**Background**

Tilers, bricklayers and window fitters fill joints with sealant from 600 ml foil sausages, and also with grout and mortar that they mix themselves. They want one hand-powered sausage caulking gun for both. It works outdoors, in wet and alkaline cement dirt, and is rinsed with water after use. We plan to sell 50,000 a year.

**Goals**

- Take a 600 ml foil sausage, 48 mm across and 350 mm long, or at least 600 ml of loose mortar, poured or sucked in.
- Deliver at least 15 ml at each squeeze.
- Press on the material with at least 1,000 N for a hand force of 200 N, through the whole squeeze and with the hand in the middle of the grip.
- Stop the flow at a press of the thumb, without letting go of the grip.
- Lay material into a joint 12 mm wide, reaching 12 mm deep.
- Open at both ends of the container for rinsing, without tools.

**Constraints**

- Length when empty and put away: at most 600 mm, to fit a site box.
- Mass when empty: at most 1,000 g.
- Hand opening: at most 110 mm from the back of the handle to the front of the trigger, where the lowest finger lies.
- Strength: nothing may yield with 200 N anywhere on the trigger, or with 10 bar in the container when the outlet is blocked.
- Life: 3,000 packs.
- Factory cost: at most 12 euros, packed.

Materials, processes and suppliers are open.

---

**What the brief asks of the drive**

A 48 mm pack needs a bore a little wider, and 49.6 mm gives a piston area of 1,932 mm². From that:
- 10 bar is 1,930 N on the piston, the rod and everything that holds them.
- 1,000 N is 5.2 bar.
- 15 ml is 7.8 mm of rod advance.
- 3,000 packs are about 100,000 squeezes, at the 18.6 ml reached below, or 114,000 at the 15.8 ml that the shorter arm will leave.

**Decisions**

1. **A closed barrel.** An open cradle is lighter, but it holds neither loose mortar nor a burst pack. The barrel is 380 mm long, and the nozzle's flange stands 0.2 mm in front of it. Piston and backing plate take 17.5 mm, and washer and screw head 8 mm. That leaves 354.7 mm of travel, or 685 ml.

2. **Thin aluminium tube with separate thread collars.** The tube is 6063-T6, 52 x 1.2 mm, and weighs 197 g. Steel of 0.7 mm would weigh 337 g and bring the gun to about 1,020 g. The thread is 1.7 mm deep, so it cannot be cut in a 1.2 mm wall. A 3 mm wall could carry it, but the tube would weigh 509 g and the gun about 1,130 g. So a die-cast zinc collar is bonded on each end and the tube is flared into it. At 10 bar the bond carries 1,930 / (π x 52 x 17) = 0.7 MPa, and the tube's hoop stress is 1 x 49.6 / 2.4 = 21 MPa.

3. **A smooth rod gripped by tilting plates.** A rack with 4 mm teeth moves only in whole teeth: 8 mm a squeeze, or 15.5 ml, and it can fall back by up to a tooth. Its teeth must be cut and they collect grit. A plain drawn bar costs less and advances by any amount, so the cost aim also favours it.

4. **An 8 mm rod.** Fully forward, 354.7 mm of rod stands free. As a pin-ended column it buckles at π² x 210,000 x 201 / 354.7² = 3,300 N, 1.7 times the load. A 6 mm rod would buckle at about 1,050 N. The rod is C45, induction hardened between its M6 ends. The plates that bite it are hardened 42CrMo4, which gets no harder than the rod, so the life test must watch the wear of both.

5. **A drive plate with a cranked tail.** A plate locks when it is pushed further from the rod's axis than its land divided by twice the friction coefficient. The land is 3 mm. A pin on a straight tail would push 9.3 mm below the rod and need a friction of 0.16. The tail is cranked by 30°, so the force acts as if 14 mm below, and 0.11 is enough in principle. I count on 0.12.

6. **Stroke against thrust.** The drive pin sits 15 mm from the trigger's pivot and swings 39°. The plate moves 10.7 mm, of which about 1 mm goes into tilting. The rod gains 9.6 mm, or 18.6 ml. At the end of the squeeze the pin's effective arm is 15 x (cos 27° + tan 30° x sin 27°) = 17.3 mm. With 200 N at mid-grip, 85 mm from the pivot, that gives 980 N before friction, and I expect about 750 N after it. A 12.5 mm arm would add a fifth, still fall short, and leave only about 15 ml a squeeze. I kept 15 mm, which leaves the shortfall. Before release the arm must become 13 mm and the grip move 15 mm down with the release lever's tail, to 100 mm from the pivot: 750 x 15/13 x 100/85 = 1,020 N, with about 15.8 ml a squeeze and the hand open to about 109 mm. That is only 2% over, on an estimated friction, so the thrust must still be measured. The drive plate's tail must reach 2 mm lower to the pin. It has less than 1 mm of room above the pivot boss and the window's floor, so these must be reshaped with it. The model still has the 15 mm arm and the higher grip, and none of the changes named here or in the check against the brief is in it yet.

7. **The grip hangs under the drive.** A handle in line behind it would make 436 + 69 + 120 = 625 mm, over the limit. With the grip below, the gun is 529 mm long.

8. **A second plate holds the rod and releases it.** The release lever's fork hangs on a hook at the back of the frame, and a spring keeps it cocked. Back pressure drags it tighter. The thumb swings it up to 7°, which frees the rod both ways once the trigger is let out.

9. **One die-cast frame.** Seat, pivot boss, window, hook and handle come out of one A380 die. Folded sheet would need a boss and a hook welded on. The web is 4.6 mm thick, and 7 mm under the rod, where it carries the thrust.

10. **Screw preload that bypasses the plastic.** The rear cap sits on a hexagonal spigot, which takes the torque of unscrewing the barrel. An M14 x 1.5 hollow screw clamps a large washer on the spigot's end, metal to metal. A 1.5 mm rubber ring, squeezed to 1.2 mm, pushes the cap against the washer. Creep in the cap therefore cannot loosen the screw.

11. **Two screw caps, and a nozzle that seals itself.** The caps are PA6-GF30. The front one presses a short cone on the PP nozzle into the barrel's flare, so there is no gasket to lose. The spout is about 10 mm thick.

12. **A rubber cup on the piston.** Its lip is 50.4 mm in the 49.6 mm bore, so it wipes the wall. It should also suck mortar in, but the lip opens forward, so that must be tried. Two vents in the rear cap let air and water pass behind it.

**Making 50,000 a year**

- Frame, trigger: die cast, drilled, powder coated. They need draft from the parting faces and rounded roots.
- Collars: die cast in split tools, with sloping thread flanks.
- Caps: moulded with a plain bore, with the thread cut afterwards. An unscrewing core would save that step for a dearer tool.
- Nozzle, knob, piston: injection moulded, with draft; knob and piston are cored out.
- Piston cup: pressed in NBR, parted on an end face, away from the sealing band.
- Drive plate, release lever: stamped and bent, holes reamed, then hardened and zinc plated.
- Backing plate, rubber ring: blanked.
- Rivets, hollow screw: cold headed. The same type of rivet serves as pivot and as drive pin.
- Rod: drawn bar left at its size, with only the ends turned.
- Springs: coiled from 0.9 mm wire. The drive spring also opens the trigger.
- Bought: DIN 9021 washer 15 x 44 x 3, ISO 7040 M6 lock nut, M6 heat-set insert.

**Assembly, from the frame outwards**

1. Slide the trigger's fork over the frame and set both rivets.
2. Put drive plate and drive spring in the window.
3. Add rubber ring, rear cap and washer, and tighten the hollow screw with thread locker.
4. Fit release spring and release lever.
5. Set the insert in the knob, screw the knob on the rod and feed the rod in from behind.
6. Add backing plate, cup, piston and lock nut.
7. Bond the collars, flare the barrel and screw it into the rear cap.
8. Fit nozzle and front cap.

**Check against the brief**

- Pack of 48 x 350 mm, and 600 ml loose: met, with a 49.6 mm bore, 354.7 mm and 685 ml. A stiff 360 mm pack does not fit.
- 15 ml a squeeze: met, 18.6 ml. The 13 mm arm leaves about 15.8 ml, to be checked with worn plates, which tilt further before they grip.
- 1,000 N from 200 N: missed at mid-grip, where I expect 1,030 N falling to 750 N. With the hand low, 115 mm from the pivot, it should stay just above 1,000 N.
- Thumb stop: to be tested. I expect 28 N with 200 N left on the rod, but 55 to 60 N with 450 N left, which is heavy, and by the same trend some 120 N with 1,000 N. The lever's tail must be lengthened before release and the force worked out again; the lower grip makes room for it above the handle's horn.
- 12 mm joint: met. The spout is at most 10.5 mm thick over about 14 mm.
- Opens at both ends: met. The front cap and the barrel each unscrew by hand, within five turns.
- 600 mm long: met, 529 mm. With the rod drawn back it is about 874 mm.
- 1,000 g: about 880 g estimated, to be weighed with the longer grip and the thicker castings, which add to it.
- Hand opening: met, about 99 mm. The lower grip brings it to about 109 mm, to be checked on the changed castings.
- No yielding: missed locally. At 10 bar I expect about 210 MPa in the hook's fillet, against 160 MPa for A380, and with 200 N at the trigger's tip about 180 MPa there and just over 160 MPa at the foot of the frame's rear wall. A thicker neck needs a wider slot and so weaker prongs on the lever. So before release the hook with its neck and the lever's top must widen together, and the wall's foot and, toward the handle, the trigger's tip must thicken. All must be sized for the lower grip: 200 N at the trigger's tip, then 147 mm from the pivot, puts up to 1,030 x 15/13 x 147/85 = 2,060 N on the rod, more than 10 bar does. The clamp washer, which bends round the screw's head, and both caps are still to be calculated for this load.
- 3,000 packs: to be tested.
- 12 euros: not costed. Parts, assembly and packing must be priced before the tools are ordered. The plain rod, the shared rivet, the single frame casting and the missing trigger spring serve it.

The friction drive has limits of its own. On an oiled rod both plates slip. On a very dry one, above a friction of about 0.42, the drive plate stays wedged until the lever is pressed. Both plates must be tried on dry, wet, gritty and greasy rods, and their lands resized if they fail. Wet mortar attacks aluminium and zinc, so the barrel must be rinsed after use. Corrosion stays open even so: the barrel is bare, and the plates rub on the rod's zinc. It needs a test with mortar, and a coating in the bore if the wall suffers.

design.py (build123d, millimetres) builds the pieces and their assembly, and ends with product, the parts list, where each made piece names the folder of its shop programs. Its other words: bodies: what moves as one, the first standing still; joins: how the copies of a body hold; joints: a tree, each at 0 in the pose drawn; after: joints that move first; holds_by: the pair that keeps a setting, or hand, or load; stops: copies that meet at the end of a range; followers: pushed along until they touch; springs: their two ends; order: each copy with the way it comes from, and how far; show: about six seconds of the product at work; stands: false if it is held, hung or bolted down; set: formed after fitting; comes_out: pulls right out; yearly: how many are made in a year; spec: the ratings, loads, sizes and flows of such a product; turn: leaves its place by turning; lead: screwed in along its way.

FILE: design.py
"""Barrel gun for 600 ml sausage packs and mortar, with a friction drive."""
from math import acos, atan2, cos, degrees, hypot, radians, sin, tan

from build123d import *


# Places are x along the rod from the rear cap's back, and height above the rod.
AXIS = 155.5  # the rod above the handle's tip

# Barrel, collars and caps
BARREL_D, BARREL_WALL, BARREL_L = 52, 1.2, 380  # takes a 600 ml sausage, 48 x 350
FLARE = 0.8  # each end is spread into its collar
COLLAR_D, COLLAR_L, BOND = 54.6, 17, 0.15
PITCH, THREAD_H, THREAD_CREST, THREAD_FLANK, THREAD_START, TURNS = 3, 1.7, 0.5, 30, 5.7, 3
GROOVE_D, GROOVE_TIP, GROOVE_SPARE = 58.3, 0.6, 1
CAP_D, CAP_L, FRONT_EDGE, REAR_EDGE = 62.6, 25, 1.2, 2.2
CAP_BORE, MOUTH_L, CAP_FLOOR, FRONT_COVE, REAR_COVE = 55.2, 2.5, 4, 2, 0.4
VENT_D, VENT_R = 2.5, 23.7  # air and wash water pass behind the piston
RIB_GROUPS, GROUP_RIBS, RIB_STEP, RIB_R, RIB_H = 6, 3, 9.5, 4, 0.8
FRONT_RIBS, REAR_RIBS = 6, 12  # degrees below the horizontal at which a group of ribs stands
DRAFT = 0.9  # of caps and collars

# Nozzle
NOZZLE_D, NOZZLE_TIP_D, NOZZLE_L, NOZZLE_WALL = 37.4, 33.4, 50.5, 2.5
SPOUT_T, SPOUT_L, CHEEK_L, SPOUT_EDGE = 10, 15, 19, 2.4
FLANGE_D, FLANGE_T, FLANGE_EDGE = 52.6, 1.8, 0.9
CONE_L, CONE_TIP, TAKE_UP = 1.7, 0.7, 0.2  # the cap wedges this cone into the barrel's flare

# Rod, knob and piston
ROD_D, ROD_HOLE = 8, 8.2
STUB_D, PISTON_STUB_L, PISTON_THREAD_L, KNOB_STUB_L, RELIEF_W = 6, 17, 10, 10, 2  # both ends are M6
KNOB_X, KNOB_D, KNOB_NECK, KNOB_RIM, KNOB_L, KNOB_WALL = 68.8, 40, 15, 3.5, 11, 2.5
INSERT_D, INSERT_L, KNOB_HUB_D, KNOB_HUB_L = 8, 10, 15, 14  # the hole of an M6 heat-set insert
PISTON_L, PISTON_WALL, DOME_D, CLAMP_D, RIBS, RIB_T = 13.5, 2.5, 35, 42.6, 6, 1.6  # foil gathers round the dome
CUP_D, CUP_HEEL_D, CUP_L, CUP_T, CUP_TIP, CUP_SQUEEZE = 50.4, 48.6, 8.5, 2.5, 1.2, 0.4  # its lip is 0.8 over the bore
NUT_AF, NUT_HEX, NUT_H, NUT_SINK = 10, 5.2, 7, 8  # pocket for an ISO 7040 M6 lock nut
BACKING_D, BACKING_T, BOLT_HOLE = 47, 4, 6.4  # bears on the rod's shoulder

# Joint of rear cap and frame: the washer is screwed down on the spigot, and the rubber spacer presses the cap against it
SPACER_D, SPACER_T, SPACER_HOLE, SEAT_X = 37, 1.5, 28.5, 1.2
SPIGOT_AF, SPIGOT_PLAY = 24, 0.15  # a hexagon that takes the barrel's torque
WASHER_D, WASHER_T, WASHER_HOLE = 44, 3, 15  # DIN 9021 for M14
SCREW_D, SCREW_PITCH, SCREW_L, SCREW_AF, SCREW_HEAD, RUN_OUT = 14, 1.5, 17, 19, 5, 2.3

# Frame
CAST_DRAFT, WEB_T, WALL_T, WALL_W, STRAP_T, STRAP_DRAFT = 3, 4.6, 4.8, 18, 5.2, 6
SEAT_D, SEAT_T, BOSS_D, BOSS_END = 37, 3.3, 23, 16
PIVOT, PIVOT_BOSS_D, PIVOT_BOSS_W = (36.5, -24), 14, 12.4
CHIN_ANGLE, CHIN_DROP, CHIN_T, CHIN_W = 24, 11, 4, 11.4  # the rib under the window, on which the trigger rests
HANDLE_RAKE, HANDLE_OFFSET, HANDLE_L = 19, 3.5, 135
SLOT_AT, SLOT_L, SLOT_W = (28.5, 27), 15.5, 8.3
WALL_PATH = [(4.2, 18.3, 0), (46.9, 18.3, 5), (54.9, -37.5, 0)]  # x, height, corner radius
STRAP_PATH = [(55, -38.3, 0), (60.5, -36.5, 4), (79, -52, 2.8), (66, -59.5, 7), (91.3, -134, 25), (87.7, -149.5, 6), (85, -153, 0)]
WINDOW = [(15.5, 13.7, 3.5), (17, -12, 8), (21.5, -18.5, 7), (29, -18.5, 8), (36, -16.5, 2), (44, -15, 4), (44.5, -7.5, 3), (48.5, -4, 1), (45.5, 9.3, 3)]
JAW, JAW_T = [(6, -5, 1), (50.5, -5, 1), (55, -38, 1), (61, -37, 1), (68, -43, 1), (44, -53, 1), (6, -25, 1)], 7  # the web is thicker under the rod, where it carries the thrust
FIN = [(58.5, 20, 2), (35.5, 35.7, 3), (19.5, 35.7, 3)]
FIN_RIB = [(44, 19, 1), (46.8, 19, 1), (45.8, 29, 1), (43.2, 30.5, 1)]
HORN_GUSSET = [(62.5, -39, 0), (65, -34, 1), (61, -30, 1), (56.8, -30, 4), (52.5, -15, 0)]
PIPS = [(42.5, 12.3, 4.5, 8), (50.8, -9, 3.4, 18.8)]  # ejector pads: x, height, diameter, width
SPRING_PAD_D, SPRING_PAD_X, LUG_W, ROOT_R = 14, 53.1, 8, 0.8
PAD_RAMP = [(49.5, -2, 1), (52.8, -2, 1), (52.8, 8.5, 4), (48, 16, 1)]  # leads the hook's pull into the spring's pad

# Trigger, drawn upright about its pivot
SWING, PIN_ARM, PIN_LEAD = 39, 15, 8  # 132 mm to the tip: a ratio of 8.4 over the stroke
TRIGGER_LEAN = SWING - HANDLE_RAKE
FORK_W, GRIP_W, GAP_W, GAP_DRAFT, HORN_FLAT = 23, 20, 13.6, 2, -31.2
# x, height, corner radius, how far the side is rounded back
TRIGGER = [(-12, 16, 6, 0.5), (-3.5, 20.8, 12, 0.5), (5.5, 19.5, 6, 0.5), (9, 2, 25, 0.8), (1, -18, 40, 0.8),
           (-3, -46, 80, 0.8), (-0.5, -65, 60, 0.8), (6.5, -91, 60, 0.8), (5, -116, 20, 1), (-7, -133.5, 1.5, 1.4),
           (-12, -128.5, 1.5, 1.4), (-1.5, -116, 12, 2.5), (-15, -77.5, 120, 4), (-19, -40, 7, 4),
           (-33.5, -33.5, 3, 4), (-14, -11, 30, 1.2), (-10, 4, 15, 0.8)]
CROWN = [(0, 0), (0.3, 0.1), (0.6, 0.33), (0.8, 0.62), (1, 1.25)]  # share of the half width, share of the rounding
CHANNEL = [(-24.5, -30.5), (-14.5, -37), (-11, -77), (1.8, -112), (2.8, -122)]  # its floor
BUTT_AT, BUTT_T = -92, 2.5  # a rib in the channel meets the handle and ends the stroke
STEP_AT, STEP_ANGLE = -16, 11  # where the fork steps down to the grip
RIVET_HOLE, TAIL_HOLE, RIVET_PLAY, HEAD_D, HEAD_H = 6, 5, 0.2, 8.4, 1.7

# Drive plate, release lever and their springs
PLATE_T, PLATE_D, PLATE_TOP, PLATE_WAIST, PLATE_TAIL_W = 5, 21, 13, -3, 12
# The pin pushes the cranked tail forward and down, as if 14 below the rod: the plate grips from a friction of 0.12 and comes free up to 0.42
PLATE_KNEE, CRANK, CRANK_R, CRANK_L = 4.5, 30, 10, 5.1
PLATE_HOLE, PLATE_LAND, PLATE_RELIEF = 8.15, 3, 8.5
LEVER_T, LEVER_X, LEVER_TOP, LEVER_KNEE, LEVER_TAIL = 3, 62.4, 19.5, 19.5, 15
LEVER_TOP_W, LEVER_W, LEVER_BEND, LEVER_BEND_R, LEVER_TAIL_R = 22, 30, 35, 8.5, 12
LEVER_HOLE, LEVER_LAND, HOLE_SLANT = 8.3, 3.3, 9  # countersunk behind, so that it holds from a friction of 0.12
FORK_SLOT_W, FORK_SLOT_L, NECK_W, NECK_R = 11.2, 9.2, 5, 3  # the fork straddles the hook's neck and its fillets
HOOK_H, HOOK_R, HOOK_LAND, HOOK_W, HOOK_DRAFT, HOOK_SWEEP = 17.3, 1, 1.8, 16.4, 1.5, 11  # the fork lies on a flat under the nose
HOOK_BACK = [(4, 11, 1), (11, 11, 1), (11, 19.7, 1), (3.5, 19.7, 1)]  # behind and along the lever, corner radius
HOOK_POINT = [(-2, -5, 3), (9.3, 16, 3), (-2, 34, 3)]  # trims the hook's two lugs to a point
RELEASE, STOP_H = 7, -13
SPRING_D, DRIVE_WIRE, RELEASE_WIRE = 11.2, 0.9, 0.9


def spot(origin, angle, u, v):
    """The point u along and v across a line that is turned by angle about origin."""
    a = radians(angle)
    return origin[0] + u * cos(a) - v * sin(a), origin[1] + u * sin(a) + v * cos(a)


def cocking(hole, length):
    """Degrees that a hole turns on the rod until its edges, length apart, bite."""
    return degrees(acos(ROD_D / hypot(hole, length)) - atan2(length, hole))


def slope(angle):
    return tan(radians(angle))


def ramp(height):
    """How far the pin's centre, at this height, lies behind the drive plate's back."""
    centre = CRANK_R - (RIVET_HOLE - RIVET_PLAY) / 2
    return CRANK_R - centre / cos(radians(CRANK)) - (height + PLATE_KNEE) * slope(CRANK)


BORE = BARREL_D - 2 * BARREL_WALL
BARREL_END = -CAP_FLOOR - BARREL_L
FLANGE_BACK, FRONT_SEAT = BARREL_END - TAKE_UP, CAP_FLOOR + FLANGE_T + TAKE_UP
BACKLASH = GROOVE_TIP - THREAD_CREST + (GROOVE_D - COLLAR_D - 2 * THREAD_H) * slope(THREAD_FLANK)
PIN = spot((0, 0), PIN_LEAD, 0, PIN_ARM)
PIN_AT, PIN_END = spot(PIVOT, -TRIGGER_LEAN, *PIN), spot(PIVOT, HANDLE_RAKE, *PIN)
PLATE_BACK = PIN_AT[0] - ramp(PIN_AT[1])
STROKE = PLATE_BACK - PIN_END[0] + ramp(PIN_END[1])
RIVET_SHOULDER, TAIL_R = 0.1 - (FORK_W + GAP_W) / 2, (TAIL_HOLE - RIVET_PLAY) / 2
PLATE_TILT, LEVER_TILT = cocking(PLATE_HOLE, PLATE_LAND), HOLE_SLANT + cocking(LEVER_HOLE, LEVER_LAND)
LAND_Z = (LEVER_LAND * cos(radians(HOLE_SLANT)) - LEVER_HOLE * sin(radians(HOLE_SLANT))) / 2
LEVER_HOLE_AT = (0, -LAND_Z * slope(LEVER_TILT), LAND_Z)
HOOK = spot((LEVER_X, 0), LEVER_TILT, LEVER_T + HOOK_R, HOOK_H)
STOP_X = HOOK[0] + (HOOK[1] - STOP_H) * slope(LEVER_TILT - RELEASE) - (LEVER_T + HOOK_R) / cos(radians(LEVER_TILT - RELEASE))
SCREW_SEAT = -CAP_FLOOR - WASHER_T
SCREW_END = SCREW_SEAT + SCREW_L
DRIVE_SPRING_L = PLATE_BACK - PLATE_T - SCREW_END
RELEASE_SPRING_L = LEVER_X - SPRING_D / 2 * slope(LEVER_TILT) - SPRING_PAD_X
PISTON_BACK = FLANGE_BACK + PISTON_L
ROD_SHOULDER = PISTON_BACK + BACKING_T
ROD_L = KNOB_X - ROD_SHOULDER
TRAVEL = SCREW_SEAT - SCREW_HEAD - ROD_SHOULDER
UP = (Align.CENTER, Align.CENTER, Align.MIN)


def rounded(corners):
    """A face through corners (x, y, radius)."""
    with BuildSketch(mode=Mode.PRIVATE) as sketch:
        with BuildLine():
            FilletPolyline([c[:2] for c in corners], radius=[c[2] for c in corners], close=True)
        make_face()
    face = sketch.face()
    return face if face.normal_at().Z > 0 else -face


def mirrored(side):
    """Corners (x, y, radius) of one side, and back along the other."""
    return side + [(-x, y, r) for x, y, r in reversed(side)]


def band(path, width):
    """A round-ended strip along a path of (x, y, radius)."""
    with BuildLine(mode=Mode.PRIVATE) as line:
        FilletPolyline([p[:2] for p in path], radius=[p[2] for p in path[1:-1]])
    face = Face(line.wire().offset_2d(width / 2))
    return face if face.normal_at().Z > 0 else -face


def turned(*profile):
    """A solid of revolution about Z through (radius, z), or (radius, z, corner radius)."""
    with BuildPart(mode=Mode.PRIVATE) as body:
        with BuildSketch(Plane.XZ):
            add(rounded([(*corner, 0)[:3] for corner in profile]))
        revolve(axis=Axis.Z)
    return body.part


def thread(tip_d, tip_w, height, start, turns):
    """Turns of a right-hand trapezoidal ridge, from z = start upward."""
    r, half = tip_d / 2, tip_w / 2 + height * slope(THREAD_FLANK)
    with BuildPart(mode=Mode.PRIVATE) as turn:
        with BuildSketch(Plane.XZ):
            Polygon((r - height, -half), (r, -tip_w / 2), (r, tip_w / 2), (r - height, half), align=None)
        sweep(path=Edge.make_helix(PITCH, PITCH, r), is_frenet=True)
    return [Location((0, 0, z), (0, 0, 360 * z / PITCH)) * turn.part for z in (start + k * PITCH for k in range(turns))]


def make_barrel():
    ro, ri = BARREL_D / 2, BORE / 2
    end = [(ro, 2 * FLARE), (ro + FLARE, 0), (ri + FLARE, 0), (ri, 2 * FLARE)]
    return turned(*end, *[(r, BARREL_L - z) for r, z in reversed(end)])


def make_collar():
    ro, ri = COLLAR_D / 2, BARREL_D / 2 + BOND
    with BuildPart() as collar:
        add(turned((ri + FLARE - BOND, 0), (ro, 0), (ro, COLLAR_L), (ri + COLLAR_L * slope(DRAFT), COLLAR_L), (ri, 2 * (FLARE - BOND))))
        for turn in thread(COLLAR_D + 2 * THREAD_H, THREAD_CREST, THREAD_H + 0.2, THREAD_START, TURNS):
            add(turn)
    return collar.part


def cap_blank(hole, edge, cove):
    """A ribbed cup as moulded, open upward."""
    ro, ri, mouth, lean = CAP_D / 2, CAP_BORE / 2, GROOVE_D / 2 + 0.1, CAP_L * slope(DRAFT)
    with BuildPart(mode=Mode.PRIVATE) as cap:
        add(turned((0, 0), (ro - lean, 0), (ro, CAP_L), (0, CAP_L)))
        with PolarLocations(0, RIB_GROUPS), PolarLocations(ro + RIB_H - RIB_R, GROUP_RIBS, -RIB_STEP, GROUP_RIBS * RIB_STEP):
            Cone(RIB_R - lean, RIB_R, CAP_L, align=UP)
        add(turned((ro - lean - edge, 0), (ro + 2, 0), (ro + 2, edge + lean + 2)), mode=Mode.SUBTRACT)
        add(turned((0, 0), (hole / 2, 0), (hole / 2 + 0.1, CAP_FLOOR), (ri, CAP_FLOOR, cove), (ri + lean / 2, CAP_L - MOUTH_L - 1),
                   (mouth, CAP_L - MOUTH_L), (mouth + 0.05, CAP_L), (0, CAP_L)), mode=Mode.SUBTRACT)
    return cap.part


def groove_end(seat):
    """Where the thread ends in a cap in which the barrel comes tight at z = seat."""
    return seat + THREAD_START - GROOVE_SPARE


def threaded(blank, seat):
    with BuildPart() as cap:
        add(blank)
        for turn in thread(GROOVE_D, GROOVE_TIP, THREAD_H, groove_end(seat), TURNS + 2):
            add(turn, mode=Mode.SUBTRACT)
    return cap.part


def make_front_cap_blank():
    return cap_blank(NOZZLE_D + 0.6, FRONT_EDGE, FRONT_COVE)


def make_rear_cap_blank():
    with BuildPart() as cap:
        add(cap_blank(SPIGOT_AF - 1, REAR_EDGE, REAR_COVE))
        with BuildSketch():  # keys the cap on the frame's spigot
            RegularPolygon(SPIGOT_AF / 2 + SPIGOT_PLAY, 6, major_radius=False, rotation=REAR_RIBS - 90)
        extrude(amount=CAP_FLOOR, taper=-DRAFT, mode=Mode.SUBTRACT)
        with PolarLocations(VENT_R, 2, 90):
            Cone(VENT_D / 2, VENT_D / 2 + 0.1, CAP_FLOOR, align=UP, mode=Mode.SUBTRACT)
    return cap.part


def make_front_cap():
    return threaded(make_front_cap_blank(), FRONT_SEAT)


def make_rear_cap():
    return threaded(make_rear_cap_blank(), CAP_FLOOR)


def spout(inset, start):
    """A cone with two sloping cheeks and a flat end: the nozzle's outside, or its passage."""
    half, knee = SPOUT_T / 2 - inset, NOZZLE_L - SPOUT_L - inset / 3
    root = NOZZLE_D / 2 - inset
    side = [(half, NOZZLE_L + 1, 0), (half + SPOUT_L * slope(1), knee, 3 + inset), (root, knee - CHEEK_L, 0), (root + 2, start - 1, 0)]
    with BuildPart(mode=Mode.PRIVATE) as body:
        with BuildSketch(Plane.YZ):
            add(rounded(mirrored(side)))
        extrude(amount=NOZZLE_D, both=True)
        add(turned((0, start), (root, start), (NOZZLE_TIP_D / 2 - inset, NOZZLE_L), (0, NOZZLE_L)), mode=Mode.INTERSECT)
        fillet([e for e in body.edges() if e.geom_type not in (GeomType.LINE, GeomType.CIRCLE)], SPOUT_EDGE - 0.7 * inset)
    return body.part


def make_nozzle():
    with BuildPart() as nozzle:
        add(spout(0, 0))
        add(turned((0, -FLANGE_T), (FLANGE_D / 2, -FLANGE_T), (FLANGE_D / 2, 0, FLANGE_EDGE), (0, 0)))
        add(spout(NOZZLE_WALL, -FLANGE_T), mode=Mode.SUBTRACT)
        root = BORE / 2 + FLARE + TAKE_UP / 2
        r, tip = root - CONE_L / 2, -FLANGE_T - CONE_L
        add(turned((root, -FLANGE_T), (r, tip), (r - CONE_TIP, tip), (r - CONE_TIP - 0.1, -FLANGE_T)))
    return nozzle.part


def ribs(inner, outer, z0, z1):
    """Radial ribs that thin from z0 to z1."""
    with BuildPart(mode=Mode.PRIVATE) as star:
        for z, t in ((z0, RIB_T), (z1, RIB_T - 2 * abs(z1 - z0) * slope(0.7))):
            with BuildSketch(Plane.XY.offset(z)), Locations(((inner + outer) / 2, 0)):
                Rectangle(outer - inner, t)
        loft()
    return [Rot(Z=360 * k / RIBS) * star.part for k in range(RIBS)]


def make_piston():
    dome, clamp, hub, hole = DOME_D / 2, CLAMP_D / 2, NUT_AF / 2 + 3, BOLT_HOLE / 2
    floor, roof, under = PISTON_L - NUT_SINK, PISTON_L - PISTON_WALL, CUP_T - CUP_SQUEEZE
    with BuildPart() as piston:
        add(turned((hole, 0), (dome + 0.1, 0), (dome + 0.2, under), (clamp, under), (clamp - 0.1, under + PISTON_WALL, 0.8),
                   (dome + 0.2, under + PISTON_WALL, 1), (dome, PISTON_L, 0.5), (hole + 0.1, PISTON_L)))
        hollow = turned((hole + 2.5, 0), (dome - PISTON_WALL + 0.4, 0), (dome - PISTON_WALL, roof, 0.8), (hub, roof, 0.8),
                        (hub - 0.2, floor - 1), (hole + 2.6, floor - 3))
        add(hollow.cut(*ribs(hole, dome, PISTON_L, -1)), mode=Mode.SUBTRACT)
        with BuildSketch(Plane.XY.offset(floor)):
            RegularPolygon(NUT_AF / 2 + 0.1, 6, major_radius=False)
        extrude(amount=NUT_SINK, taper=-1, mode=Mode.SUBTRACT)
    return piston.part


def make_piston_cup():
    hole, heel, lip = DOME_D / 2 - 0.3, CUP_HEEL_D / 2, CUP_D / 2
    return turned((hole, 0), (heel, 0, 0.8), (lip, CUP_L), (lip - CUP_TIP, CUP_L), (heel - 2, CUP_T, 1), (hole, CUP_T))


def make_knob():
    ro, neck, hub, rim = KNOB_D / 2, KNOB_NECK / 2, KNOB_HUB_D / 2, KNOB_L - KNOB_RIM
    with BuildPart() as knob:
        add(turned((0, 0), (neck, 0, 0.5), (neck + 1.5, 3.5, 5), (ro, rim, 1.5), (ro - 0.2, KNOB_L, 2), (hub, KNOB_HUB_L, 0.5), (0, KNOB_HUB_L)))
        dish = turned((hub, 5.3, 0.7), (ro - KNOB_WALL - 1, rim + 1.3, 1), (ro - KNOB_WALL - 0.8, KNOB_HUB_L + 1), (hub - 0.2, KNOB_HUB_L + 1))
        add(dish.cut(*ribs(0, ro, 0, KNOB_HUB_L + 2)), mode=Mode.SUBTRACT)
        add(turned((0, 0), (INSERT_D / 2, 0), (INSERT_D / 2 - 0.12, INSERT_L + 1.5, 0.5), (0, INSERT_L + 1.5)), mode=Mode.SUBTRACT)
    return knob.part


def make_rod():
    """The piston's shoulder lies at z = 0."""
    r, stub, tip, end = ROD_D / 2, STUB_D / 2, -PISTON_STUB_L, ROD_L + KNOB_STUB_L
    return turned((0, tip), (stub - 0.7, tip), (stub, tip + 0.7), (stub, 0), (r, 0), (r, ROD_L), (stub - 0.7, ROD_L),
                  (stub - 0.7, ROD_L + RELIEF_W), (stub, ROD_L + RELIEF_W), (stub, end - 0.7), (stub - 0.7, end), (0, end))


def make_ring(outside, hole, thickness):
    with BuildPart() as ring:
        Cylinder(outside / 2, thickness, align=UP)
        Cylinder(hole / 2, thickness, align=UP, mode=Mode.SUBTRACT)
    return ring.part


def make_spacer():
    return make_ring(SPACER_D, SPACER_HOLE, SPACER_T)


def make_clamp_washer():
    return make_ring(WASHER_D, WASHER_HOLE, WASHER_T)


def make_backing_plate():
    return make_ring(BACKING_D, BOLT_HOLE, BACKING_T)


def make_drive_spring():
    return make_ring(SPRING_D, SPRING_D - 2 * DRIVE_WIRE, DRIVE_SPRING_L)


def make_release_spring():
    return make_ring(SPRING_D, SPRING_D - 2 * RELEASE_WIRE, RELEASE_SPRING_L)

def make_hollow_screw():
    r, neck = SCREW_D / 2, (SCREW_D - 0.65 * SCREW_PITCH) / 2
    with BuildPart() as screw:
        with BuildSketch():
            RegularPolygon(SCREW_AF / 2, 6, major_radius=False)
        extrude(amount=-SCREW_HEAD)
        add(turned((0, 0), (neck, 0), (neck, RUN_OUT), (r, RUN_OUT), (r, SCREW_L - 1), (r - 1, SCREW_L), (0, SCREW_L)))
        Hole(ROD_HOLE / 2)
    return screw.part


def make_nut():
    with BuildPart() as nut:
        with BuildSketch():
            RegularPolygon(NUT_AF / 2, 6, major_radius=False)
        extrude(amount=NUT_HEX)
        with Locations((0, 0, NUT_HEX)):
            Cone(4.7, 4, NUT_H - NUT_HEX, align=UP)
        Hole(STUB_D / 2)
    return nut.part


def make_insert():
    return turned((STUB_D / 2, 0), (INSERT_D / 2, 0), (INSERT_D / 2, -INSERT_L), (STUB_D / 2, -INSERT_L))

def rivet_profile(*end):
    """A shoulder rivet: the body passes the near cheek, the thin tail the far one."""
    head, body = HEAD_D / 2, (RIVET_HOLE - RIVET_PLAY) / 2
    return [(0, HEAD_H), (0.8, HEAD_H), (head, 0.7), (head, 0), (body, 0), (body, RIVET_SHOULDER + 0.3), (TAIL_R, RIVET_SHOULDER), *end]


def make_rivet():
    return turned(*rivet_profile((TAIL_R, -FORK_W), (TAIL_R + 1.3, -FORK_W), (TAIL_R + 0.9, -FORK_W - 1.3), (0, -FORK_W - 1.3)))


def bent(upper, tail, thickness, knee, radius, angle):
    """A strip whose front lies on z = 0; at y = -knee it bends back into its tail."""
    bend = Axis((0, -knee, thickness + radius), (-1, 0, 0))
    with BuildPart(mode=Mode.PRIVATE) as strip:
        extrude(rounded(mirrored(upper)), thickness)
        revolve(strip.faces().sort_by(Axis.Y)[0], bend, angle)
        add(extrude(rounded(mirrored(tail)), thickness, mode=Mode.PRIVATE).rotate(bend, angle))
    return strip.part


def plate_side(end):
    """One side of the drive plate, from its top down to end."""
    r, tail = PLATE_D / 2, PLATE_TAIL_W / 2
    return [(r, PLATE_TOP, r - 0.1), (r, PLATE_WAIST + 3, 3), (tail, PLATE_WAIST, 2.5), (tail, *end)]


def make_drive_plate():
    tail = [(PLATE_TAIL_W / 2, -PLATE_KNEE, 0), (PLATE_TAIL_W / 2, -PLATE_KNEE - CRANK_L, 1)]
    with BuildPart() as plate:
        add(bent(plate_side((-PLATE_KNEE, 0)), tail, PLATE_T, PLATE_KNEE, CRANK_R, CRANK))
        Hole(PLATE_HOLE / 2)
        point = PLATE_LAND - PLATE_HOLE / 2 * slope(31)  # a 118 degree drill relieves the back
        add(turned((0, point), (PLATE_RELIEF / 2, point + PLATE_RELIEF / 2 * slope(31)), (PLATE_RELIEF / 2, PLATE_T), (0, PLATE_T)), mode=Mode.SUBTRACT)
    return plate.part


def lever_side(end):
    """One side of the lever, from the floor of the fork's slot down to end."""
    return [(FORK_SLOT_W / 2, LEVER_TOP - FORK_SLOT_L, 2.5), (FORK_SLOT_W / 2, LEVER_TOP, 1.5), (LEVER_TOP_W / 2, LEVER_TOP, 2),
            (LEVER_W / 2, 3 - LEVER_KNEE, 20), (LEVER_W / 2, *end)]


def make_release_lever():
    """The rod passes the origin, and the fork points toward +y."""
    tail = [(LEVER_W / 2, -LEVER_KNEE, 0), (LEVER_W / 2, -LEVER_KNEE - LEVER_TAIL, LEVER_TAIL_R)]
    r, land = LEVER_HOLE / 2, LEVER_LAND / 2
    with BuildPart() as lever:
        add(bent(lever_side((-LEVER_KNEE, 0)), tail, LEVER_T, LEVER_KNEE, LEVER_BEND_R, LEVER_BEND))
        with Locations(Location(LEVER_HOLE_AT, (HOLE_SLANT, 0, 0))):
            add(turned((0, -LEVER_T), (r, -LEVER_T), (r, land), (r + 2, land + 2), (0, land + 2)), mode=Mode.SUBTRACT)
    return lever.part


def flange(face, width, taper=CAST_DRAFT, edge=0.6):
    """Half of a cast wall, drafted from the parting plane, with a rounded edge."""
    with BuildPart(mode=Mode.PRIVATE) as wall:
        extrude(face, width / 2)
        draft(wall.faces().sort_by(Axis.Z)[1:-1], Plane.XY, taper)
        fillet(wall.faces().sort_by(Axis.Z)[-1].edges(), edge)
    return wall.part


def rooted(wall, thickness, radius=ROOT_R):
    """The wall, blended into an endless half web."""
    with BuildPart(mode=Mode.PRIVATE) as both:
        Box(400, 400, thickness / 2, align=UP)
        add(wall)
        web = both.faces().filter_by(Plane.XY).filter_by_position(Axis.Z, 1, thickness / 2 + 0.1).sort_by(SortBy.AREA)[-1]
        fillet(web.inner_wires()[0].edges(), radius)
    return both.part


def chin(u, v=0):
    return spot(PIVOT, -CHIN_ANGLE, u, v - CHIN_DROP)


def on_lever(u, v):
    return spot((LEVER_X, 0), LEVER_TILT, u, v)


def frame_web(height):
    """The frame's flat middle, with its window and hanging slot."""
    crotch = (CHIN_DROP + HANDLE_OFFSET * sin(radians(CHIN_ANGLE + HANDLE_RAKE))) / cos(radians(CHIN_ANGLE + HANDLE_RAKE))
    grip = [(*spot(PIVOT, HANDLE_RAKE, HANDLE_OFFSET, -v), r) for v, r in ((crotch - 1, 4), (HANDLE_L, 0))]
    outline = [(SEAT_X + 0.8, 22, 1), (SEAT_X + 0.8, -18.5, 1), *grip, (87, -149.5, 0), *STRAP_PATH[4:1:-1], *HORN_GUSSET,
               (52, 5, 0), (53.5, 10.3, 2), (*on_lever(-2, 12.5), 0), (*on_lever(1, 17), 0), *FIN]
    stop = [(PLATE_BACK + 2.5, 9.3, 1), (PLATE_BACK + 2, 7.5, 0.7), (PLATE_BACK, 7.5, 0.7), (PLATE_BACK, WINDOW[0][1], 1)]  # squares the drive plate
    with BuildPart(mode=Mode.PRIVATE) as web:
        extrude(rounded(outline), height, taper=CAST_DRAFT)
        with BuildSketch():
            add(rounded(WINDOW + stop))
            with Locations(SLOT_AT):
                SlotOverall(SLOT_L, SLOT_W)
        extrude(amount=height, taper=-2 * CAST_DRAFT, mode=Mode.SUBTRACT)
    return web.part


def make_frame_casting():
    """Drawn as seen from the side; the die parts at z = 0."""
    seat, boss, back = SEAT_D / 2, BOSS_D / 2, SEAT_X + SEAT_T
    face = LEVER_T - FORK_SLOT_W / 2 * slope(HOOK_DRAFT)
    profile = [(face, HOOK_H, HOOK_R), (face, HOOK_H - HOOK_LAND, HOOK_R), *HOOK_BACK]
    hook, point = [rounded([(*on_lever(u, v), r) for u, v, r in corners]) for corners in (profile, HOOK_POINT)]
    hook = flange(hook, HOOK_W, HOOK_DRAFT)
    neck = [(48.5, 20, 1), (50, 10.3, 1), (*on_lever(5, 11.2), 1), (*on_lever(4.6, 19.4), 1)]
    walls = [flange(band(WALL_PATH, WALL_T), WALL_W, edge=1),
             flange(band(STRAP_PATH, STRAP_T), WALL_W, STRAP_DRAFT, 1.4),
             flange(rounded([(*chin(u, v), 1) for u, v in ((-31, 0), (10, 0), (10, CHIN_T), (-31, CHIN_T))]), CHIN_W),
             flange(rounded(FIN_RIB), LUG_W),
             Pos(PIVOT) * Solid.make_cone(PIVOT_BOSS_D / 2, PIVOT_BOSS_D / 2 - 0.4, PIVOT_BOSS_W / 2)]
    with BuildPart() as frame:
        for wall in walls:
            add(rooted(wall, JAW_T))
        add(flange(rounded(JAW), JAW_T + 4), mode=Mode.INTERSECT)
        for wall in walls:
            add(rooted(wall, WEB_T))
        add(frame_web(JAW_T / 2 + 1), mode=Mode.INTERSECT)
        for wall in walls:
            add(wall)
        # the hook on which the lever's fork rocks, blended into its neck, and the stop for the lever's tail
        add(rooted(hook, NECK_W, NECK_R) & flange(rounded(neck), HOOK_W - 2))
        add(hook & flange(point, HOOK_W + 2, HOOK_SWEEP))
        add(flange(rounded([(53, STOP_H - 8.5, 1), (STOP_X + 0.15, STOP_H - 1, 1.5), (STOP_X - 0.1, STOP_H + 1.5, 1), (53, STOP_H + 1.5, 1)]), LUG_W))
        add(flange(rounded(PAD_RAMP), SPRING_PAD_D - 1))
        for x, height, d, width in PIPS:
            add(Pos(x, height) * Solid.make_cone(d / 2 + width / 2 * slope(CAST_DRAFT), d / 2, width / 2))
        mirror(about=Plane.XY)
        with Locations(Rot(Y=90)):  # seat and boss for the rear cap; pad for the release spring
            add(turned((0, SEAT_X), (seat, SEAT_X), (seat, back - 0.8), (boss + 1, back), (boss, back + 1), (boss, BOSS_END - 1), (0, BOSS_END)))
            add(turned((0, 51), (SPRING_PAD_D / 2, 51), (SPRING_PAD_D / 2, SPRING_PAD_X - 0.2), (0, SPRING_PAD_X + 0.3)))
        with BuildSketch(Plane.YZ.offset(SEAT_X)):
            RegularPolygon(SPIGOT_AF / 2, 6, major_radius=False)
        extrude(amount=-SEAT_X - CAP_FLOOR, taper=CAST_DRAFT / 2)
    return frame.part


def make_frame():
    with BuildPart() as frame:
        add(make_frame_casting())
        with Locations(PIVOT):
            Hole(RIVET_HOLE / 2)
        with Locations(Rot(Y=90)):
            Cylinder(ROD_HOLE / 2, 2 * (SPRING_PAD_X + 1), mode=Mode.SUBTRACT)
            Cylinder(SCREW_D / 2, 2 * (BOSS_END + 1), mode=Mode.SUBTRACT)  # M14 x 1.5
    return frame.part


def trigger_side(share):
    """The trigger's outline, with each corner drawn in by a share of its rounding."""
    corners = []
    for before, (x, y, radius, back), after in zip(TRIGGER[-1:] + TRIGGER, TRIGGER, TRIGGER[1:] + TRIGGER):
        way = (Vector(x, y) - Vector(before[:2])).normalized() + (Vector(after[:2]) - Vector(x, y)).normalized()
        corners.append((*spot((x, y), degrees(atan2(way.Y, way.X)), 0, -back * share), radius))
    return rounded(corners)


def trigger_channel():
    """The gap of the fork and the hollow of the grip, open to the rear."""
    rest = lambda u: spot((0, 0), TRIGGER_LEAN - CHIN_ANGLE, u, -CHIN_DROP)
    with BuildPart(mode=Mode.PRIVATE) as channel:
        with BuildSketch():
            Polygon((40, 30), (-30, 30), rest(-30), rest(-9), *CHANNEL, (40, -125), align=None)
            butt = [(HANDLE_OFFSET, BUTT_T / 2), (-20, BUTT_T)]
            Polygon(*[(x, BUTT_AT + t) for x, t in butt], *[(x, BUTT_AT - t) for x, t in reversed(butt)], align=None, mode=Mode.SUBTRACT)
        extrude(amount=GAP_W, both=True)
        with BuildSketch(Plane.XZ):
            side = [(x, GAP_W / 2 + x * slope(GAP_DRAFT)) for x in (-30, 40)]
            Polygon(*side, *[(x, -z) for x, z in reversed(side)], align=None)
        extrude(amount=130, both=True, mode=Mode.INTERSECT)
        fillet([edge for cheek in channel.faces().sort_by(SortBy.AREA)[-2:] for edge in cheek.edges()], ROOT_R)
    return channel.part


def make_trigger_casting():
    with BuildPart() as trigger:
        loft([Pos(Z=u * FORK_W / 2) * trigger_side(share) for u, share in CROWN])
        with BuildSketch(Plane.YZ.rotated((0, 0, -STEP_ANGLE))):
            Polygon((STEP_AT, FORK_W / 2 + 0.5), (STEP_AT - 1.5, GRIP_W / 2), (-140, GRIP_W / 2), (-140, FORK_W / 2 + 0.5), align=None)
        extrude(amount=50, both=True, mode=Mode.SUBTRACT)
        mirror(about=Plane.XY)
        split(bisect_by=Plane.YZ.offset(HORN_FLAT))  # a flat for the gate
        add(trigger_channel(), mode=Mode.SUBTRACT)
    return trigger.part


def make_trigger():
    with BuildPart() as trigger:
        add(make_trigger_casting())
        with Locations((0, 0), PIN):
            Cylinder(RIVET_HOLE / 2, FORK_W, align=UP, mode=Mode.SUBTRACT)
            Hole(TAIL_HOLE / 2)
    return trigger.part


def world(x, height=0):
    return [x, 0, AXIS + height]


def forward(x, turn=0):
    """On the rod's axis, with the piece's z toward the nozzle."""
    return Location(world(x), (turn, -90, 0))


def rearward(x, turn=0):
    return Location(world(x), (turn, 90, 0))


def sideways(place, turn=0, y=0):
    """For pieces drawn as seen from the side."""
    return Location((place[0], y, AXIS + place[1]), (90, 0, turn))


def screwed(seat):
    """A collar's turn in its cap, with the flanks bearing."""
    return Rot(Z=360 * (seat - BACKLASH / 2 + 0.02) / PITCH)


if __name__ == "__main__":
    collar, rivet = make_collar(), make_rivet()
    assembly = Compound(children=[
        sideways((0, 0)) * make_frame(),  # Frame-1
        sideways(PIVOT, -TRIGGER_LEAN) * make_trigger(),  # Trigger-1
        *[sideways(place, y=-FORK_W / 2) * rivet for place in (PIVOT, PIN_AT)],  # Rivet
        rearward(PLATE_BACK - PLATE_T) * Rot(Z=90) * make_drive_plate(),  # Drive plate-1
        rearward(SCREW_END) * make_drive_spring(),  # Drive spring-1
        Location(world(LEVER_X), (0, 90 - LEVER_TILT, 90)) * make_release_lever(),  # Release lever-1
        rearward(SPRING_PAD_X) * make_release_spring(),  # Release spring-1
        rearward((SEAT_X - SPACER_T) / 2) * make_spacer(),  # Spacer-1
        forward(0, REAR_RIBS - 90) * make_rear_cap(),  # Rear cap-1
        rearward(SCREW_SEAT) * make_clamp_washer(),  # Clamp washer-1
        rearward(SCREW_SEAT) * make_hollow_screw(),  # Hollow screw-1
        rearward(BARREL_END) * make_barrel(),  # Barrel-1
        forward(-CAP_FLOOR, REAR_RIBS - 90) * screwed(CAP_FLOOR) * collar,  # Collar-1
        rearward(BARREL_END, FRONT_RIBS - 90) * screwed(FRONT_SEAT) * collar,  # Collar-2
        forward(FLANGE_BACK - FLANGE_T) * make_nozzle(),  # Nozzle-1
        rearward(BARREL_END - FRONT_SEAT, FRONT_RIBS - 90) * make_front_cap(),  # Front cap-1
        rearward(ROD_SHOULDER) * make_rod(),  # Rod-1
        rearward(KNOB_X) * make_knob(),  # Knob-1
        forward(KNOB_X) * make_insert(),  # Insert-1
        forward(PISTON_BACK) * make_piston(),  # Piston-1
        forward(PISTON_BACK) * make_piston_cup(),  # Piston cup-1
        rearward(PISTON_BACK) * make_backing_plate(),  # Backing plate-1
        forward(FLANGE_BACK + NUT_SINK) * make_nut(),  # Nut-1
    ])

FORWARD, BACK, SIDE = [-1, 0, 0], [1, 0, 0], [0, -1, 0]
BITE = (PLATE_TOP - PIN_AT[1]) * slope(PLATE_TILT)  # the pin's travel until the plate grips
STEP, LOADED = STROKE - BITE, 200  # the rod's advance in one squeeze; how far it is drawn back

product = {
    "name": "Barrel gun for sausage packs and mortar",
    "yearly": 50000,
    "pieces": {
        "Frame": {"folder": "frame", "material": "aluminium A380", "finish": "black paint", "threads": [  # frame and trigger are powder coated
            {"male": False, "d": SCREW_D, "pitch": SCREW_PITCH, "from": [-CAP_FLOOR, 0, 0], "to": [BOSS_END - 1, 0, 0]}]},
        "Trigger": {"folder": "trigger", "material": "aluminium A380", "finish": "black paint"},
        "Rivet": {"folder": "rivet", "material": "case-hardening steel 16MnCr5", "finish": "zinc steel", "set": True},
        "Drive plate": {"folder": "drive_plate", "material": "alloy steel 42CrMo4", "finish": "zinc steel"},
        "Release lever": {"folder": "release_lever", "material": "alloy steel 42CrMo4", "finish": "zinc steel"},
        "Drive spring": {"folder": "drive_spring", "material": "spring steel", "finish": "zinc steel"},
        "Release spring": {"folder": "release_spring", "material": "spring steel", "finish": "zinc steel"},
        "Spacer": {"folder": "spacer", "material": "rubber NBR", "finish": "black rubber"},
        "Rear cap": {"folder": "rear_cap", "material": "PA6-GF30", "finish": "#26201c plastic"},
        "Front cap": {"folder": "front_cap", "material": "PA6-GF30", "finish": "#26201c plastic"},
        "Clamp washer": {"bought": "large washer DIN 9021, 15 x 44 x 3", "material": "steel", "finish": "zinc steel", "grams": 32},
        "Hollow screw": {"folder": "hollow_screw", "material": "cold-heading steel C10C", "finish": "zinc steel", "threads": [
            {"male": True, "d": SCREW_D, "pitch": SCREW_PITCH, "from": [0, 0, RUN_OUT], "to": [0, 0, SCREW_L]}]},
        "Barrel": {"folder": "barrel", "material": "aluminium 6063-T6", "finish": "aluminium", "set": True},
        "Collar": {"folder": "collar", "material": "zinc", "finish": "zinc"},
        "Nozzle": {"folder": "nozzle", "material": "PP", "finish": "#e07818 plastic"},
        "Rod": {"folder": "rod", "material": "steel C45", "finish": "zinc steel"},
        "Knob": {"folder": "knob", "material": "PA6", "finish": "#26201c plastic"},
        "Piston": {"folder": "piston", "material": "PA6", "finish": "white plastic"},
        "Piston cup": {"folder": "piston_cup", "material": "rubber NBR", "finish": "black rubber"},
        "Backing plate": {"folder": "backing_plate", "material": "structural steel S355", "finish": "zinc steel"},
        "Insert": {"bought": "heat-set insert M6 x 10 for an 8 mm hole", "material": "brass", "finish": "brass", "grams": 2, "threads": [
            {"male": False, "d": STUB_D, "pitch": 1, "from": [0, 0, 0], "to": [0, 0, -INSERT_L]}]},
        "Nut": {"bought": "ISO7040 M6"},
    },
    "bodies": {
        "frame": ["Frame-1"],
        "barrel": ["Barrel-1", "Collar-1", "Collar-2"],
        "nozzle": ["Nozzle-1"],
        "cap": ["Front cap-1"],
        "trigger": ["Trigger-1", "Rivet-1", "Rivet-2"],
        "plate": ["Drive plate-1"],
        "lever": ["Release lever-1"],
        "plunger": ["Rod-1", "Knob-1", "Insert-1", "Piston-1", "Piston cup-1", "Backing plate-1", "Nut-1"],
    },
    "joins": [
        ["Rivet-1", "Trigger-1", "stake"], ["Rivet-2", "Trigger-1", "stake"],
        ["Insert-1", "Knob-1", "press"],  # knurled, and melted in
        ["Barrel-1", "Collar-1", "stake"], ["Barrel-1", "Collar-2", "stake"],  # the tube's ends are flared
        ["Barrel-1", "Collar-1", "glue"], ["Barrel-1", "Collar-2", "glue"],
        ["Hollow screw-1", "Frame-1", "glue"], ["Rod-1", "Insert-1", "glue"],  # thread locker
    ],

    "joints": [
        {"name": "squeeze", "type": "hinge", "on": "frame", "moves": "trigger", "at": world(*PIVOT), "axis": SIDE, "range": [0, SWING]},
        {"name": "drive", "type": "turn-slide", "on": "frame", "moves": "plate", "at": world(PLATE_BACK - PLATE_T + PLATE_LAND / 2, PLATE_TOP),
         "axis": FORWARD, "about": [0, 1, 0], "range": {"slide": [0, STROKE], "turn": [0, PLATE_TILT]}},
        {"name": "release", "type": "hinge", "on": "frame", "moves": "lever", "at": world(*HOOK), "axis": [0, 1, 0], "range": [0, RELEASE]},
        # The rod can also turn. The lever is pressed only to pull it back; forward, the cocked plate drags it by friction
        {"name": "rod", "type": "slide", "on": "frame", "moves": "plunger", "at": world(0), "axis": BACK, "range": [0, TRAVEL],
         "after": {"release": RELEASE}, "holds_by": ["Release lever-1", "Rod-1"]},
        # Both threads run with play until the barrel's end is clamped; their lead of 1 degree locks itself
        {"name": "wash", "type": "screw", "on": "frame", "moves": "barrel", "at": world(0), "axis": FORWARD, "pitch": PITCH,
         "range": [0, 360 * (TURNS + 2)], "comes_out": True, "holds_by": ["Collar-1", "Rear cap-1"]},
        {"name": "fill", "type": "screw", "on": "barrel", "moves": "cap", "at": world(BARREL_END), "axis": FORWARD, "pitch": PITCH,
         "range": [0, 360 * (TURNS + 2)], "comes_out": True, "holds_by": ["Collar-2", "Front cap-1"]},
        {"name": "aim", "type": "hinge", "on": "barrel", "moves": "nozzle", "at": world(BARREL_END), "axis": FORWARD,
         "after": {"fill": 90}, "holds_by": ["Front cap-1", "Nozzle-1"]},
    ],
    "stops": [
        {"joint": "squeeze", "at": 0, "between": ["Trigger-1", "Frame-1"]},
        {"joint": "squeeze", "at": SWING, "between": ["Trigger-1", "Frame-1"]},
        {"joint": "drive.turn", "at": PLATE_TILT, "between": ["Drive plate-1", "Rod-1"]},
        {"joint": "release", "at": 0, "between": ["Release lever-1", "Rod-1"]},
        {"joint": "release", "at": RELEASE, "between": ["Release lever-1", "Frame-1"]},
        {"joint": "rod", "at": 0, "between": ["Piston-1", "Nozzle-1"]},
        {"joint": "rod", "at": TRAVEL, "between": ["Backing plate-1", "Hollow screw-1"]},
    ],

    "followers": [{"joint": "drive.slide", "between": ["Drive plate-1", "Rivet-2"], "toward": -1}],
    "springs": [
        {"copy": "Drive spring-1", "from": ["frame", world(SCREW_END)], "to": ["plate", world(PLATE_BACK - PLATE_T)]},
        # drawn with square ends, as long as its shortest side; its rear end leans with the lever
        {"copy": "Release spring-1", "from": ["frame", world(SPRING_PAD_X)], "to": ["lever", world(SPRING_PAD_X + RELEASE_SPRING_L)]},
    ],
    "order": [
        {"put": ["Frame-1"]},
        {"put": ["Trigger-1"], "from": [-sin(radians(CHIN_ANGLE)), 0, -cos(radians(CHIN_ANGLE))], "travel": 45},
        {"put": ["Rivet-1", "Rivet-2"], "from": SIDE, "travel": 30},
        {"put": ["Drive plate-1"], "path": [[-12, 0, 0], [0, -30, 0]]},
        {"put": ["Drive spring-1"], "from": FORWARD, "travel": 40},
        {"put": ["Spacer-1"], "from": FORWARD, "travel": 15},
        {"put": ["Rear cap-1"], "from": FORWARD, "travel": 15},
        {"put": ["Clamp washer-1"], "from": FORWARD, "travel": 30},
        {"put": ["Hollow screw-1"], "from": FORWARD, "travel": 45},
        {"put": ["Release spring-1"], "from": BACK, "travel": 25},
        {"put": ["Release lever-1"], "path": [[12 * sin(radians(LEVER_TILT)), 0, -12 * cos(radians(LEVER_TILT))], [30, 0, 0]]},
        {"group": "rod and knob", "steps": [
            {"put": ["Knob-1"]},
            {"put": ["Insert-1"], "from": FORWARD, "travel": 15},
            {"put": ["Rod-1"], "from": FORWARD, "travel": 15}]},
        {"put": ["@rod and knob"], "from": BACK, "travel": ROD_L + 40},
        {"put": ["Backing plate-1"], "from": FORWARD, "travel": 25},
        {"put": ["Piston cup-1"], "from": FORWARD, "travel": 25},
        {"put": ["Piston-1"], "from": FORWARD, "travel": 25},
        {"put": ["Nut-1"], "from": FORWARD, "travel": 20},
        {"group": "barrel", "steps": [
            {"put": ["Barrel-1"]},
            {"put": ["Collar-1"], "from": BACK, "travel": 25},
            {"put": ["Collar-2"], "from": FORWARD, "travel": 25}]},
        {"put": ["@barrel"], "path": [[-18, 0, 0], [-BARREL_L, 0, 0]], "lead": PITCH, "at": world(0)},
        {"put": ["Nozzle-1"], "from": FORWARD, "travel": 15},
        {"put": ["Front cap-1"], "path": [[-18, 0, 0], [-NOZZLE_L, 0, 0]], "lead": PITCH, "at": world(0)},
    ],
    "show": [
        {"move": {"release": RELEASE}, "seconds": 0.4},
        {"move": {"rod": LOADED}, "seconds": 1.2},
        {"move": {"release": 0}, "seconds": 0.3},
        *[move for n in (1, 2, 3, 4) for move in (
            {"move": {"squeeze": degrees(BITE / PIN_ARM), "drive.turn": PLATE_TILT}, "seconds": 0.1},
            {"move": {"squeeze": SWING, "rod": LOADED - n * STEP}, "seconds": 0.6},
            {"move": {"squeeze": 0, "drive.turn": 0}, "seconds": 0.4})],
    ],
    "stands": False,
    "spec": {
        "size": [529, 64, 191],
        "work": [{"drive": "squeeze", "by": "hand", "out": "drive.slide", "travel": 9.4, "newtons": 1000}],
        "loads": [{"joint": "squeeze", "newtons": 200}, {"in": "Barrel-1", "bar": 10}],
    },
}
